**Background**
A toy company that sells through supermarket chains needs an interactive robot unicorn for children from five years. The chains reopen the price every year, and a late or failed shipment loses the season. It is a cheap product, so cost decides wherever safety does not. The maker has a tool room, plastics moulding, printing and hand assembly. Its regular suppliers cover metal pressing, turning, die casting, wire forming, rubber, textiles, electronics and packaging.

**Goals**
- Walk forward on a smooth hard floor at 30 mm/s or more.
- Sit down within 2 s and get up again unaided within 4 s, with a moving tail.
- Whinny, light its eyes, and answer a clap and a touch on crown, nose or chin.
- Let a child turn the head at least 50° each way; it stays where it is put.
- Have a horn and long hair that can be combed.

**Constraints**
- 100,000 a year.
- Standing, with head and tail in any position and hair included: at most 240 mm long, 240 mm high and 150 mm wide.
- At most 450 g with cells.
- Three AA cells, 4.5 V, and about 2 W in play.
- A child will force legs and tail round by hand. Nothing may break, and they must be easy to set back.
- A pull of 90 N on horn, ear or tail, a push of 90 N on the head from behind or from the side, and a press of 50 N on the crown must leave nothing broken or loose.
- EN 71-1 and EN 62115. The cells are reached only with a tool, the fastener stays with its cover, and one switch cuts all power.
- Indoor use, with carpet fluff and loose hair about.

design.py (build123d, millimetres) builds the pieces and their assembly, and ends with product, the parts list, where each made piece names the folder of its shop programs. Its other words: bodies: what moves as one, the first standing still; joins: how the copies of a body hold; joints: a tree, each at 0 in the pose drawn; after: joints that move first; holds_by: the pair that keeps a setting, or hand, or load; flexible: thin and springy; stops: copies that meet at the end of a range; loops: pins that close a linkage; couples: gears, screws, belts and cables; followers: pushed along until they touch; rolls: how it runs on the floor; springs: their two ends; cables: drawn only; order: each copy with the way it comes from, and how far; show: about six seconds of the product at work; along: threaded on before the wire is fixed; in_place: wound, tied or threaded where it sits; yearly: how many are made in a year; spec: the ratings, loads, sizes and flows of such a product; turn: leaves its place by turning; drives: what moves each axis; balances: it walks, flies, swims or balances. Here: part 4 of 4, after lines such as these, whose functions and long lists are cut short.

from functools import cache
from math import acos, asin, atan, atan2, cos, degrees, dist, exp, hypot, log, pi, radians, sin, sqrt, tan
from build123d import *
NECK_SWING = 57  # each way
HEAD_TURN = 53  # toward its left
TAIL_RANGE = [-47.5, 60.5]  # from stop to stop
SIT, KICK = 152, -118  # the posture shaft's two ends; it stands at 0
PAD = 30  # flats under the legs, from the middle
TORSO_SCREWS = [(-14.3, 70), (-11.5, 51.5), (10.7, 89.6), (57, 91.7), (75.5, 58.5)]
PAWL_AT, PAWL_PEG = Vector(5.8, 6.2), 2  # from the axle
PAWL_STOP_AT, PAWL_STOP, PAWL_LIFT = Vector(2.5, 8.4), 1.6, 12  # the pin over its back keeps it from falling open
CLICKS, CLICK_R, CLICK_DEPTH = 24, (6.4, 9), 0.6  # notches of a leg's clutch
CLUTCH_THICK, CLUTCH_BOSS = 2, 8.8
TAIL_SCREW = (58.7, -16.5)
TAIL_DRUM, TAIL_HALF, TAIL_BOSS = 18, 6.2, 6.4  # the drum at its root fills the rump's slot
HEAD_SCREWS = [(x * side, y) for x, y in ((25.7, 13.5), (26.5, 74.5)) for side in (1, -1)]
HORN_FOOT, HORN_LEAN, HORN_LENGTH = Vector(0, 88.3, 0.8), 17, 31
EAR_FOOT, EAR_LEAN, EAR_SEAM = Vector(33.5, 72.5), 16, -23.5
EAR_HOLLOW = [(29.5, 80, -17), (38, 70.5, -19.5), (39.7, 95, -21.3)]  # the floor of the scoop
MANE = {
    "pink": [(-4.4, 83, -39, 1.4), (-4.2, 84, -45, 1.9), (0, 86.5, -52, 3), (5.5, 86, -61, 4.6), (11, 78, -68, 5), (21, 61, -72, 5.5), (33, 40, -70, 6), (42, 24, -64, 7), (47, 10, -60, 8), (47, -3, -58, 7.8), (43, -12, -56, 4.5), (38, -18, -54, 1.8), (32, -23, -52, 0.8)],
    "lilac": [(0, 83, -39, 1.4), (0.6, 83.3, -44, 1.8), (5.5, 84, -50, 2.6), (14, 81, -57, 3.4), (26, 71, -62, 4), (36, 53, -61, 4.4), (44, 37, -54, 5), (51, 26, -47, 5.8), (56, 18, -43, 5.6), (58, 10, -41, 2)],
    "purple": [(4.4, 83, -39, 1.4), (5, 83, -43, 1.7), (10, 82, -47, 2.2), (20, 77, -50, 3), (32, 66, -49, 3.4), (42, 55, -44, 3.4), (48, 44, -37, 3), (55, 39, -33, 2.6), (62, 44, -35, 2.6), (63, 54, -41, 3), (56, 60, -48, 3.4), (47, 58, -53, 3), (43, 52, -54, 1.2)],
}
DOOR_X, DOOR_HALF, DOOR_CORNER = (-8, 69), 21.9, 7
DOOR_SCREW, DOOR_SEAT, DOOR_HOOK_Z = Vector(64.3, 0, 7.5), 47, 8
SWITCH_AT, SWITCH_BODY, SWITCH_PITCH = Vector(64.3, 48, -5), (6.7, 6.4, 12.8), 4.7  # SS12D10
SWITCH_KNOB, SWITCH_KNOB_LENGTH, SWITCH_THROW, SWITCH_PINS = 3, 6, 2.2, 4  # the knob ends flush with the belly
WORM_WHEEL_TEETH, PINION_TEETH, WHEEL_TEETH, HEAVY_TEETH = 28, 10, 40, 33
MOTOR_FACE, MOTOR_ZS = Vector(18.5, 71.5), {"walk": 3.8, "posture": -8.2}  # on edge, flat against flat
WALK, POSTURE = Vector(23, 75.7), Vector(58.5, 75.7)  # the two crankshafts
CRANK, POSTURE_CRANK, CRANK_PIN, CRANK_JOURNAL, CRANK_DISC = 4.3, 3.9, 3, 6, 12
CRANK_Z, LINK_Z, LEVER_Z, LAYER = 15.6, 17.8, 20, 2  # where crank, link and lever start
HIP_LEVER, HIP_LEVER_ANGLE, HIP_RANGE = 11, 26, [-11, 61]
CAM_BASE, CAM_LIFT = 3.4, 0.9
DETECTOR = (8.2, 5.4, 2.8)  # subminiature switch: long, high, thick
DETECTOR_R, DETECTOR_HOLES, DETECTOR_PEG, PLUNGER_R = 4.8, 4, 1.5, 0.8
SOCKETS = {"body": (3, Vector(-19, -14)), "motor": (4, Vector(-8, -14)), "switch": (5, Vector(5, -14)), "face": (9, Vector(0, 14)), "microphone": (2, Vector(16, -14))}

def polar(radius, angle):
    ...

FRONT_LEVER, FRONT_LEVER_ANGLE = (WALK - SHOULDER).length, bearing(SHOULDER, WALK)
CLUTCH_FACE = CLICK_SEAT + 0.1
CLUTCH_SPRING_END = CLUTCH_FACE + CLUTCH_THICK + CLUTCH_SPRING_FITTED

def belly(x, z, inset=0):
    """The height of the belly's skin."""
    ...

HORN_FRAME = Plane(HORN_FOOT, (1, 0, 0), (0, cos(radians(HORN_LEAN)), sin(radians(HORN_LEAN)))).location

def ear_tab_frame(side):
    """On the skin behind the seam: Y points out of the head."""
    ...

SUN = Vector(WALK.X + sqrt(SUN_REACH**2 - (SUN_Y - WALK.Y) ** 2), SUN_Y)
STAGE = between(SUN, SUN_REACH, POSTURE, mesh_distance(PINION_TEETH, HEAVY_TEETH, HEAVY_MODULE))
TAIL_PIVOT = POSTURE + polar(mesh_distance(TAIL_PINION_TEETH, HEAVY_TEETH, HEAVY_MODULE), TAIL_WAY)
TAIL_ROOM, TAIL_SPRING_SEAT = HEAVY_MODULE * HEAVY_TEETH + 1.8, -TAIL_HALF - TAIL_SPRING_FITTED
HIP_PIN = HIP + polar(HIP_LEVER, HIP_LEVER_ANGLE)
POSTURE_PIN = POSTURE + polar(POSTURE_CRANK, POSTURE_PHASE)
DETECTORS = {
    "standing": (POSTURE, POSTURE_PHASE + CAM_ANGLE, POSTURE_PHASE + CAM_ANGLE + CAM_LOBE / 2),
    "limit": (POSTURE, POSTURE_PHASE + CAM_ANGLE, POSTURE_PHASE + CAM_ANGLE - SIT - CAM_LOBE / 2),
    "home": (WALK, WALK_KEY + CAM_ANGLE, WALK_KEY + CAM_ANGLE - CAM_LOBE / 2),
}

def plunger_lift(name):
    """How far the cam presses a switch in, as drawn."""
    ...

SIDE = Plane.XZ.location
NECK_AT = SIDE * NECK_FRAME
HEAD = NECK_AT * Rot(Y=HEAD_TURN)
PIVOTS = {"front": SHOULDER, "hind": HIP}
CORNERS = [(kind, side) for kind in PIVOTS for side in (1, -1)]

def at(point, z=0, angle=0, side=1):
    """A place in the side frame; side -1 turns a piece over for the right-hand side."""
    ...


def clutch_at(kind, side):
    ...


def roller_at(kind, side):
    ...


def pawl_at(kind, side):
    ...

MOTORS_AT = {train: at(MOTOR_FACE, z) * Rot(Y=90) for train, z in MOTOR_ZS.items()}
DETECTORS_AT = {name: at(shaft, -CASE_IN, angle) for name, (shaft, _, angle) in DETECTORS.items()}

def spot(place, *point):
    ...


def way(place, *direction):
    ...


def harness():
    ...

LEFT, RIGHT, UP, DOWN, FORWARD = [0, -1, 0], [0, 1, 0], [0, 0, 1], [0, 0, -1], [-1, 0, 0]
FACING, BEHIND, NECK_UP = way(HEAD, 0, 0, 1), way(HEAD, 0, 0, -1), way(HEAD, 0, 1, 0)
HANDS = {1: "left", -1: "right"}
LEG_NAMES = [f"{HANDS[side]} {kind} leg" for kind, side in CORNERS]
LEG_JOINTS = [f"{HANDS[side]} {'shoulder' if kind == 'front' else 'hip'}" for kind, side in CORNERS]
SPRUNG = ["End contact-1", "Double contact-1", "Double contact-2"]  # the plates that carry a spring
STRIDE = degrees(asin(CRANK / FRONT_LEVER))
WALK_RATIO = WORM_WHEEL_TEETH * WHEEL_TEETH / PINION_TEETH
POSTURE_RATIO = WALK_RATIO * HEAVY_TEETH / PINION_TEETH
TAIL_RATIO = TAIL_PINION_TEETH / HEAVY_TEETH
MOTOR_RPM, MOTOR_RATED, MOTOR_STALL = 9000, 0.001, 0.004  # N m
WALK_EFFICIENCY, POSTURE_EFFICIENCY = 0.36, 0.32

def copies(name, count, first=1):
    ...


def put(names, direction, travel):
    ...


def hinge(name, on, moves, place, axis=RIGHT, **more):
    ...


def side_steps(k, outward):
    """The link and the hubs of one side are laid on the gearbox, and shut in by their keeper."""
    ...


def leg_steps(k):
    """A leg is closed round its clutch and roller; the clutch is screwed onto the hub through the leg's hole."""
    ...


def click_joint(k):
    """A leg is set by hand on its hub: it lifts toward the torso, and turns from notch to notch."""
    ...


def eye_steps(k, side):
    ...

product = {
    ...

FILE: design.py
    "joins": [
        *([f"Worm-{k}", f"Motor rotor-{k}", "press"] for k in (1, 2)),
        *([copy, "Right gearbox-1", "press"] for copy in [*copies("Gear pin", 2), "Tail pin-1"]),
        *([copy, "Right gearbox-1", "glue"] for copy in copies("Posture switch", len(DETECTORS))),
        *([copy, "Crankshaft-1", "press"] for copy in ["Walking wheel-1", "Posture cam-1", *copies("Walking crank", 2)]),
        *([copy, "Crankshaft-2", "press"] for copy in ["Posture wheel-1", "Posture cam-2", *copies("Posture crank", 2)]),
        *([copy, "Cell box-1", "glue"] for copy in ("Power switch-1", "Fuse-1")),
        # The contacts' barbs bite into plain rails, which have no ledge for them
        *([copy, "Cell box-1", "snap"] for copy in [*copies("End contact", 2), *copies("Double contact", 2)]),
        ["Screw keeper-1", "Cell door-1", "press"],
        ["Cell box-1", "Door nut-1", "stake"],
        ["Horn-1", "Horn core-1", "overmould"],
        *([f"Contact spring-{k}", plate, "solder"] for k, plate in enumerate(SPRUNG, 1)),
        *([f"{hand} ear front-1", other, "glue"] for hand in ("Left", "Right") for other in ("Face-1", f"{hand} ear back-1")),
        *([f"Eye lens-{k}", f"Eye diffuser-{k}", "glue"] for k in (1, 2)),
        ["Nose foil-1", "Face-1", "glue"],
        ["Chin foil-1", "Face-1", "glue"],
        ["Crown foil-1", "Crown plate-1", "glue"],
        ["Microphone-1", "Microphone sleeve-1", "press"],
        ["Microphone sleeve-1", "Rear head shell-1", "press"],
        *([f"{name.capitalize()} socket-1", "Main board-1", "solder"] for name in SOCKETS),
        *([f"{name.capitalize()} plug-1", f"{name.capitalize()} socket-1", "press"] for name in SOCKETS),
    ],
    "joints": [
        hinge("walk", "torso", "walking shaft", at(WALK)),
        hinge("posture", "torso", "posture shaft", at(POSTURE), range=[KICK, SIT]),
        *(hinge(LEG_JOINTS[k], "torso", LEG_JOINTS[k] + " hub", at(PIVOTS[kind], side * PAD), range=[-STRIDE, STRIDE] if kind == "front" else HIP_RANGE) for k, (kind, side) in enumerate(CORNERS)),
        *(click_joint(k) for k in range(len(CORNERS))),
        *(hinge(f"{hand} link", f"{hand} hip hub", f"{hand} link", at(HIP_PIN, side * (LINK_Z + LAYER / 2))) for side, hand in HANDS.items()),
        *(hinge(f"{leg} roller", leg, f"{leg} roller", roller_at(*corner), LEFT) for leg, corner in zip(LEG_NAMES, CORNERS)),
        *(hinge(f"{leg} pawl", leg, f"{leg} pawl", pawl_at(*corner) * Pos(PAWL_AT), range=[-1, PAWL_LIFT]) for leg, corner in zip(LEG_NAMES, CORNERS)),
        hinge("neck", "torso", "head", NECK_AT, NECK_UP, range=[-HEAD_TURN - NECK_SWING, NECK_SWING - HEAD_TURN], holds_by=["Neck O-ring-1", "Speaker clamp-1"]),
        hinge("tail", "torso", "tail gear", at(TAIL_PIVOT, TAIL_HALF + 1), LEFT, range=[KICK * TAIL_RATIO, SIT * TAIL_RATIO]),
        {
            "name": "tail click", "type": "turn-slide", "on": "tail gear", "moves": "tail", "at": spot(at(TAIL_PIVOT)), "axis": LEFT,
            "range": {"slide": [-CLICK_DEPTH, 0], "turn": TAIL_RANGE}, "after": {"tail click.slide": -CLICK_DEPTH}, "holds_by": ["Tail gear-1", "Left tail-1"],
        },
        *(hinge(f"{train} motor", "torso", f"{train} rotor", place, [1, 0, 0]) for train, place in MOTORS_AT.items()),
        *(hinge(f"{train} worm wheel", "torso", f"{train} worm wheel", at(SUN, z)) for train, z in MOTOR_ZS.items()),
        hinge("stage gear", "torso", "stage gear", at(STAGE)),
        *(
            {
                "name": f"{name} switch", "type": "slide", "on": "torso", "moves": f"{name} plunger", "at": spot(place, DETECTOR_R, 0, DETECTOR[2] / 2),
                "axis": way(place, 1, 0, 0), "range": [-plunger_lift(name), CAM_LIFT - plunger_lift(name)],
            }
            for name, place in DETECTORS_AT.items()
        ),
        {"name": "power", "type": "slide", "on": "torso", "moves": "slider", "at": spot(SIDE, *SWITCH_AT), "axis": RIGHT, "range": [0, SWITCH_THROW], "holds_by": ["Switch slider-1", "Power switch-1"]},
    ],
    "stops": [
        *({"joint": "neck", "at": end - HEAD_TURN, "between": ["Speaker clamp-1", "Neck post-1"]} for end in (NECK_SWING, -NECK_SWING)),
        *({"joint": "tail click.turn", "at": end, "between": ["Left tail-1", "Left torso-1"]} for end in TAIL_RANGE),
        *({"joint": f"{leg} pawl", "at": PAWL_LIFT, "between": [f"Pawl-{k}", f"{leg.capitalize()} outer-1"]} for k, leg in enumerate(LEG_NAMES, 1)),
    ],
    "loops": [
        {"type": "slot", "between": [slotted, crank], "at": spot(at(pin, side * z)), "axis": RIGHT, "along": way(SIDE, *polar(1, angle))}
        for side, hand in HANDS.items()
        for slotted, crank, pin, z, angle in (
            (f"{hand} shoulder hub", "walking shaft", WALK + polar(side * CRANK, FRONT_LEVER_ANGLE), LEVER_Z + LAYER / 2, FRONT_LEVER_ANGLE),
            (f"{hand} link", "walking shaft", WALK + polar(side * CRANK, FRONT_LEVER_ANGLE), LINK_Z + LAYER / 2, FRONT_LEVER_ANGLE),
            (f"{hand} link", "posture shaft", POSTURE_PIN, LINK_Z + LAYER / 2, 0),
        )
    ],
    "couples": [
        {"follows": "walk worm wheel", "drive": "walk", "ratio": -WHEEL_TEETH / PINION_TEETH, "between": ["Worm wheel-1", "Walking wheel-1"]},
        {"follows": "stage gear", "drive": "posture", "ratio": -HEAVY_TEETH / PINION_TEETH, "between": ["Stage gear-1", "Posture wheel-1"]},
        {"follows": "posture worm wheel", "drive": "stage gear", "ratio": -WHEEL_TEETH / PINION_TEETH, "between": ["Worm wheel-2", "Stage gear-1"]},
        *({"follows": f"{train} motor", "drive": f"{train} worm wheel", "ratio": WORM_WHEEL_TEETH, "between": [f"Worm-{k}", f"Worm wheel-{k}"]} for k, train in enumerate(MOTOR_ZS, 1)),
        {"follows": "tail", "drive": "posture", "ratio": TAIL_RATIO, "between": ["Tail gear-1", "Posture wheel-1"]},
    ],
    "springs": [
        *(
            {"copy": f"Clutch spring-{k + 1}", "from": [LEG_JOINTS[k] + " hub", spot(place, 0, 0, CLUTCH_FACE + CLUTCH_THICK)], "to": [LEG_NAMES[k], spot(place, 0, 0, CLUTCH_SPRING_END)]}
            for k, place in enumerate(clutch_at(*corner) for corner in CORNERS)
        ),
        {"copy": "Tail spring-1", "from": ["torso", spot(at(TAIL_PIVOT, TAIL_SPRING_SEAT))], "to": ["tail", spot(at(TAIL_PIVOT, -TAIL_HALF))]},
    ],
    "followers": [
        *({"joint": f"{leg} pawl", "between": [f"Pawl-{k}", f"Roller-{k}"], "toward": -1} for k, leg in enumerate(LEG_NAMES, 1)),
        *({"joint": f"{name} switch", "between": [f"Switch plunger-{k}", "Posture cam-1" if name == "home" else "Posture cam-2"], "toward": -1} for k, name in enumerate(DETECTORS, 1)),
    ],
    # One motor walks, and stops only where the home switch finds the legs square. The other turns the posture shaft.
    # Toward SIT the hips fold and the tail lifts: the robot sits back on its rump, with the front paws in the air.
    # To rise, the shaft runs back past 0 to KICK: the tail presses on the floor and tips the robot onto its front paws.
    # The hips, which fold at both ends of the range, then stretch as the shaft returns to 0.
    "drives": [
        {"joint": joint, "by": [f"Motor-{k}", f"Motor rotor-{k}"], "rated": round(MOTOR_RATED * ratio * efficiency, 3), "peak": round(MOTOR_STALL * ratio * efficiency, 3), "speed": round(6 * MOTOR_RPM / ratio)}
        for k, (joint, ratio, efficiency) in enumerate((("walk", WALK_RATIO, WALK_EFFICIENCY), ("posture", POSTURE_RATIO, POSTURE_EFFICIENCY)), 1)
    ],
    "balances": True,
    "rolls": {"along": FORWARD, "wheels": [[f"{leg} roller", f"Roller-{k}"] for k, leg in enumerate(LEG_NAMES, 1)]},
    # Supply: three AA cells, 4.5 V, 1.8 A at most, through the resettable fuse and the 3 A slide switch to J1.1, and back from J1.3.
    # 4.5 V rail: motors, speaker and eye lamps. 3.3 V rail, 20 mA, from the board's regulator: controller, sound memory, microphone.
    # Motors, each 0.3 A and 1.3 A stalled, one at a time, behind a second resettable fuse that holds 0.5 A and trips at 1 A.
    # Walking motor: a MOSFET (5 A) with a flyback diode, by J4.1 and J4.2. Posture motor: an H-bridge of four MOSFETs (4 A), by J4.3 and J4.4.
    # Standing and limit switch: inputs of the controller, by J5.1 to J5.3. Home switch: an input, by J5.4 and J5.5.
    # Eye lamps, 2 x 24 mA: a transistor, by J2.1, J2.2, J2.8 and J2.9. Speaker, 0.3 A in pulses from a timer output: a MOSFET and a series resistor, by J2.3 and J2.4.
    # Chin, nose and crown foils: touch inputs of the controller, by the blue wires on J2.5 to J2.7. Microphone: a transistor stage, by J3.
    # The slide switch is the stop: it cuts everything. The controller cuts a motor whose shaft works no switch for 1.5 s.
    "cables": list(harness()),
    "order": [
        *({"group": f"{train} motor", "steps": [{"put": [f"Motor-{k}", f"Motor rotor-{k}"]}, put(f"Worm-{k}", [1, 0, 0], 12)]} for k, train in enumerate(MOTOR_ZS, 1)),
        *({"group": f"{train} shaft", "steps": [{"put": [f"Crankshaft-{k}"]}, put(f"Posture cam-{k}", RIGHT, 10)]} for k, train in enumerate(MOTOR_ZS, 1)),
        {"group": "tail", "steps": [{"put": ["Left tail-1"]}, put("Right tail-1", RIGHT, 10), put("Tail screw-1", RIGHT, 15)]},
        {"group": "gearbox", "steps": [
            {"put": ["Right gearbox-1"]},
            put([*copies("Gear pin", 2), "Tail pin-1"], LEFT, 20),
            *(put([f"Posture switch-{k + 1}", f"Switch plunger-{k + 1}"], LEFT, 20) for k in range(len(DETECTORS))),
            put("@walk shaft", LEFT, 25),
            put("@posture shaft", LEFT, 25),
            put("@posture motor", LEFT, 35),
            put("Worm wheel-2", LEFT, 30),
            put("Stage gear-1", LEFT, 25),
            put("@walk motor", LEFT, 22),
            put("Worm wheel-1", LEFT, 18),
            put("Tail spring-1", LEFT, 30),
            put("@tail", LEFT, 25),
            put("Tail gear-1", LEFT, 12),
            put(["Walking wheel-1", "Posture wheel-1"], LEFT, 14),
            put("Left gearbox-1", LEFT, 22),
            put(copies("Gearbox screw", 2), RIGHT, 25),
            put(["Walking crank-1", "Posture crank-1"], LEFT, 10),
            put(["Walking crank-2", "Posture crank-2"], RIGHT, 10),
            *side_steps(1, LEFT),
        ]},
        # The springs are soldered onto their plates before these go near the plastic.
        *({"group": f"contact {k}", "steps": [{"put": [plate]}, put(f"Contact spring-{k}", [(-1) ** (k + 1), 0, 0], 8)]} for k, plate in enumerate(SPRUNG, 1)),
        {"group": "cell box", "steps": [
            {"put": ["Cell box-1"]},
            *(put(f"@contact {k}", DOWN, 16) for k in range(1, len(SPRUNG) + 1)),
            put("End contact-2", DOWN, 16),
            put(["Power switch-1", "Switch slider-1"], DOWN, 14),
            put("Door nut-1", UP, 10),
            put("Fuse-1", UP, 10),
        ]},
        {"put": ["Left torso-1"]},
        put("@gearbox", RIGHT, 60),
        put(copies("Mount screw", 2), RIGHT, 35),
        put("@cell box", RIGHT, 60),
        *side_steps(2, RIGHT),
        # The plugs of the body go up through the neck post one by one, and then through collar and ring.
        put("Neck post-1", RIGHT, 45),
        put("Right torso-1", RIGHT, 50),
        put(copies("Torso screw", len(TORSO_SCREWS)), RIGHT, 40),
        put("Collar-1", NECK_UP, 50),
        put("Neck ring-1", NECK_UP, 40),
        {"put": ["Neck O-ring-1"], "in_place": "opened"},
        *(put(cell, DOWN, 25) for cell in copies("Cell", 3)),
        {"group": "door", "steps": [{"put": ["Cell door-1"]}, put("Screw keeper-1", UP, 6)]},
        {"put": ["@door"], "turn": {"at": spot(SIDE, DOOR_X[0], belly(DOOR_X[0], DOOR_HOOK_Z), 0), "axis": RIGHT, "angle": 12}, "path": [[4, 0, -1], [0, 0, -15]]},
        put("Door screw-1", DOWN, 15),
        *(step for k in range(len(CORNERS)) for step in leg_steps(k)),
        {"group": "horn", "steps": [{"put": ["Horn core-1"]}, {"put": ["Horn-1"], "in_place": "poured"}]},

        {"group": "face", "steps": [
            {"put": ["Face-1"]},
            put("Nose foil-1", BEHIND, 60),
            {"put": ["Chin foil-1"], "path": [way(HEAD, 0, 6, -6), way(HEAD, 0, 0, -40)]},
            *eye_steps(1, 1),
            *eye_steps(2, -1),
            put("Mouth-1", BEHIND, 50),
            put("Speaker-1", BEHIND, 45),
            put("Speaker clamp-1", BEHIND, 40),
            put(copies("Speaker screw", 2), BEHIND, 45),
            {"put": ["@horn"], "path": [way(HEAD * HORN_FRAME, 0, 10, 0), way(HEAD, 0, 0, -22)]},
            put("Crown plate-1", BEHIND, 25),
            put("Crown foil-1", way(HEAD, 0, -1, 0), 10),
            *(put(f"{hand.capitalize()} ear front-1", way(HEAD * ear_tab_frame(side), 0, 1, 0), 15) for side, hand in HANDS.items()),
        ]},
        {"group": "main board", "steps": [{"put": ["Main board-1"]}, put([f"{name.capitalize()} socket-1" for name in SOCKETS], FACING, 8)]},
        {"group": "rear shell", "steps": [
            {"put": ["Rear head shell-1"]},
            *({"put": [f"{name.capitalize()} lock-1"], "in_place": "threaded"} for name in MANE),
            put("Mane clamp-1", FACING, 15),
            put(copies("Mane screw", 2), FACING, 20),
            put("Microphone sleeve-1", FACING, 45),
            put("Microphone-1", FACING, 45),
            put("@main board", FACING, 35),
            put(copies("Board screw", 2), FACING, 35),
            # The shell is held 50 mm behind the face for this, within reach of the service loops.
            put([f"{name.capitalize()} plug-1" for name in SOCKETS], FACING, 30),
        ]},
        put("@face", FACING, 50),
        put("Neck clamp-1", BEHIND, 20),
        put(copies("Neck screw", 2), BEHIND, 25),
        put("@rear shell", BEHIND, 50),
        put(copies("Head screw", len(HEAD_SCREWS)), BEHIND, 50),
        *(put(f"{hand.capitalize()} ear back-1", BEHIND, 25) for hand in HANDS.values()),
    ],
    "show": [
        {"light": True, "seconds": 0.3},
        {"move": {"neck": -HEAD_TURN, "walk": 0, "posture": 0}, "seconds": 0.5},
        {"move": {"walk": 720, "posture": 0, "roll": 72}, "seconds": 1.5, "steady": True},
        {"move": {"walk": 720, "posture": SIT}, "seconds": 1.1, "steady": True},
        {"light": True, "seconds": 0.4},
        {"move": {"walk": 720, "posture": KICK}, "seconds": 1.9, "steady": True},
        {"move": {"walk": 720, "posture": 0}, "seconds": 0.9, "steady": True},
    ],
    "spec": {
        "grams": 330,
        "volts": 4.5,
        "watts": 2,
        # A child's pull on horn, ear and tail, a push on the head from behind and from the side, and a press on the crown.
        "loads": [
            {"on": "Horn-1", "newtons": 90, "way": way(HEAD * HORN_FRAME, 0, 0, 1), "at": spot(HEAD * HORN_FRAME, 0, 0, HORN_LENGTH / 2)},
            {"on": "Left ear front-1", "newtons": 90, "way": way(HEAD, *polar(1, 90 - EAR_LEAN)), "at": spot(HEAD, *EAR_HOLLOW[2])},
            {"on": "Left tail-1", "newtons": 90, "way": way(SIDE, *Vector(TAIL_SCREW).normalized()), "at": spot(at(TAIL_PIVOT + TAIL_SCREW))},
            *({"on": "Face-1", "newtons": 90, "way": direction, "at": spot(HEAD, 0, 70, 18)} for direction in (FORWARD, LEFT)),
            {"on": "Crown plate-1", "newtons": 50, "way": way(HEAD, 0, -1, 0), "at": spot(HEAD, 0, HORN_FOOT.Y + 3, -13)},
        ],
    },
}
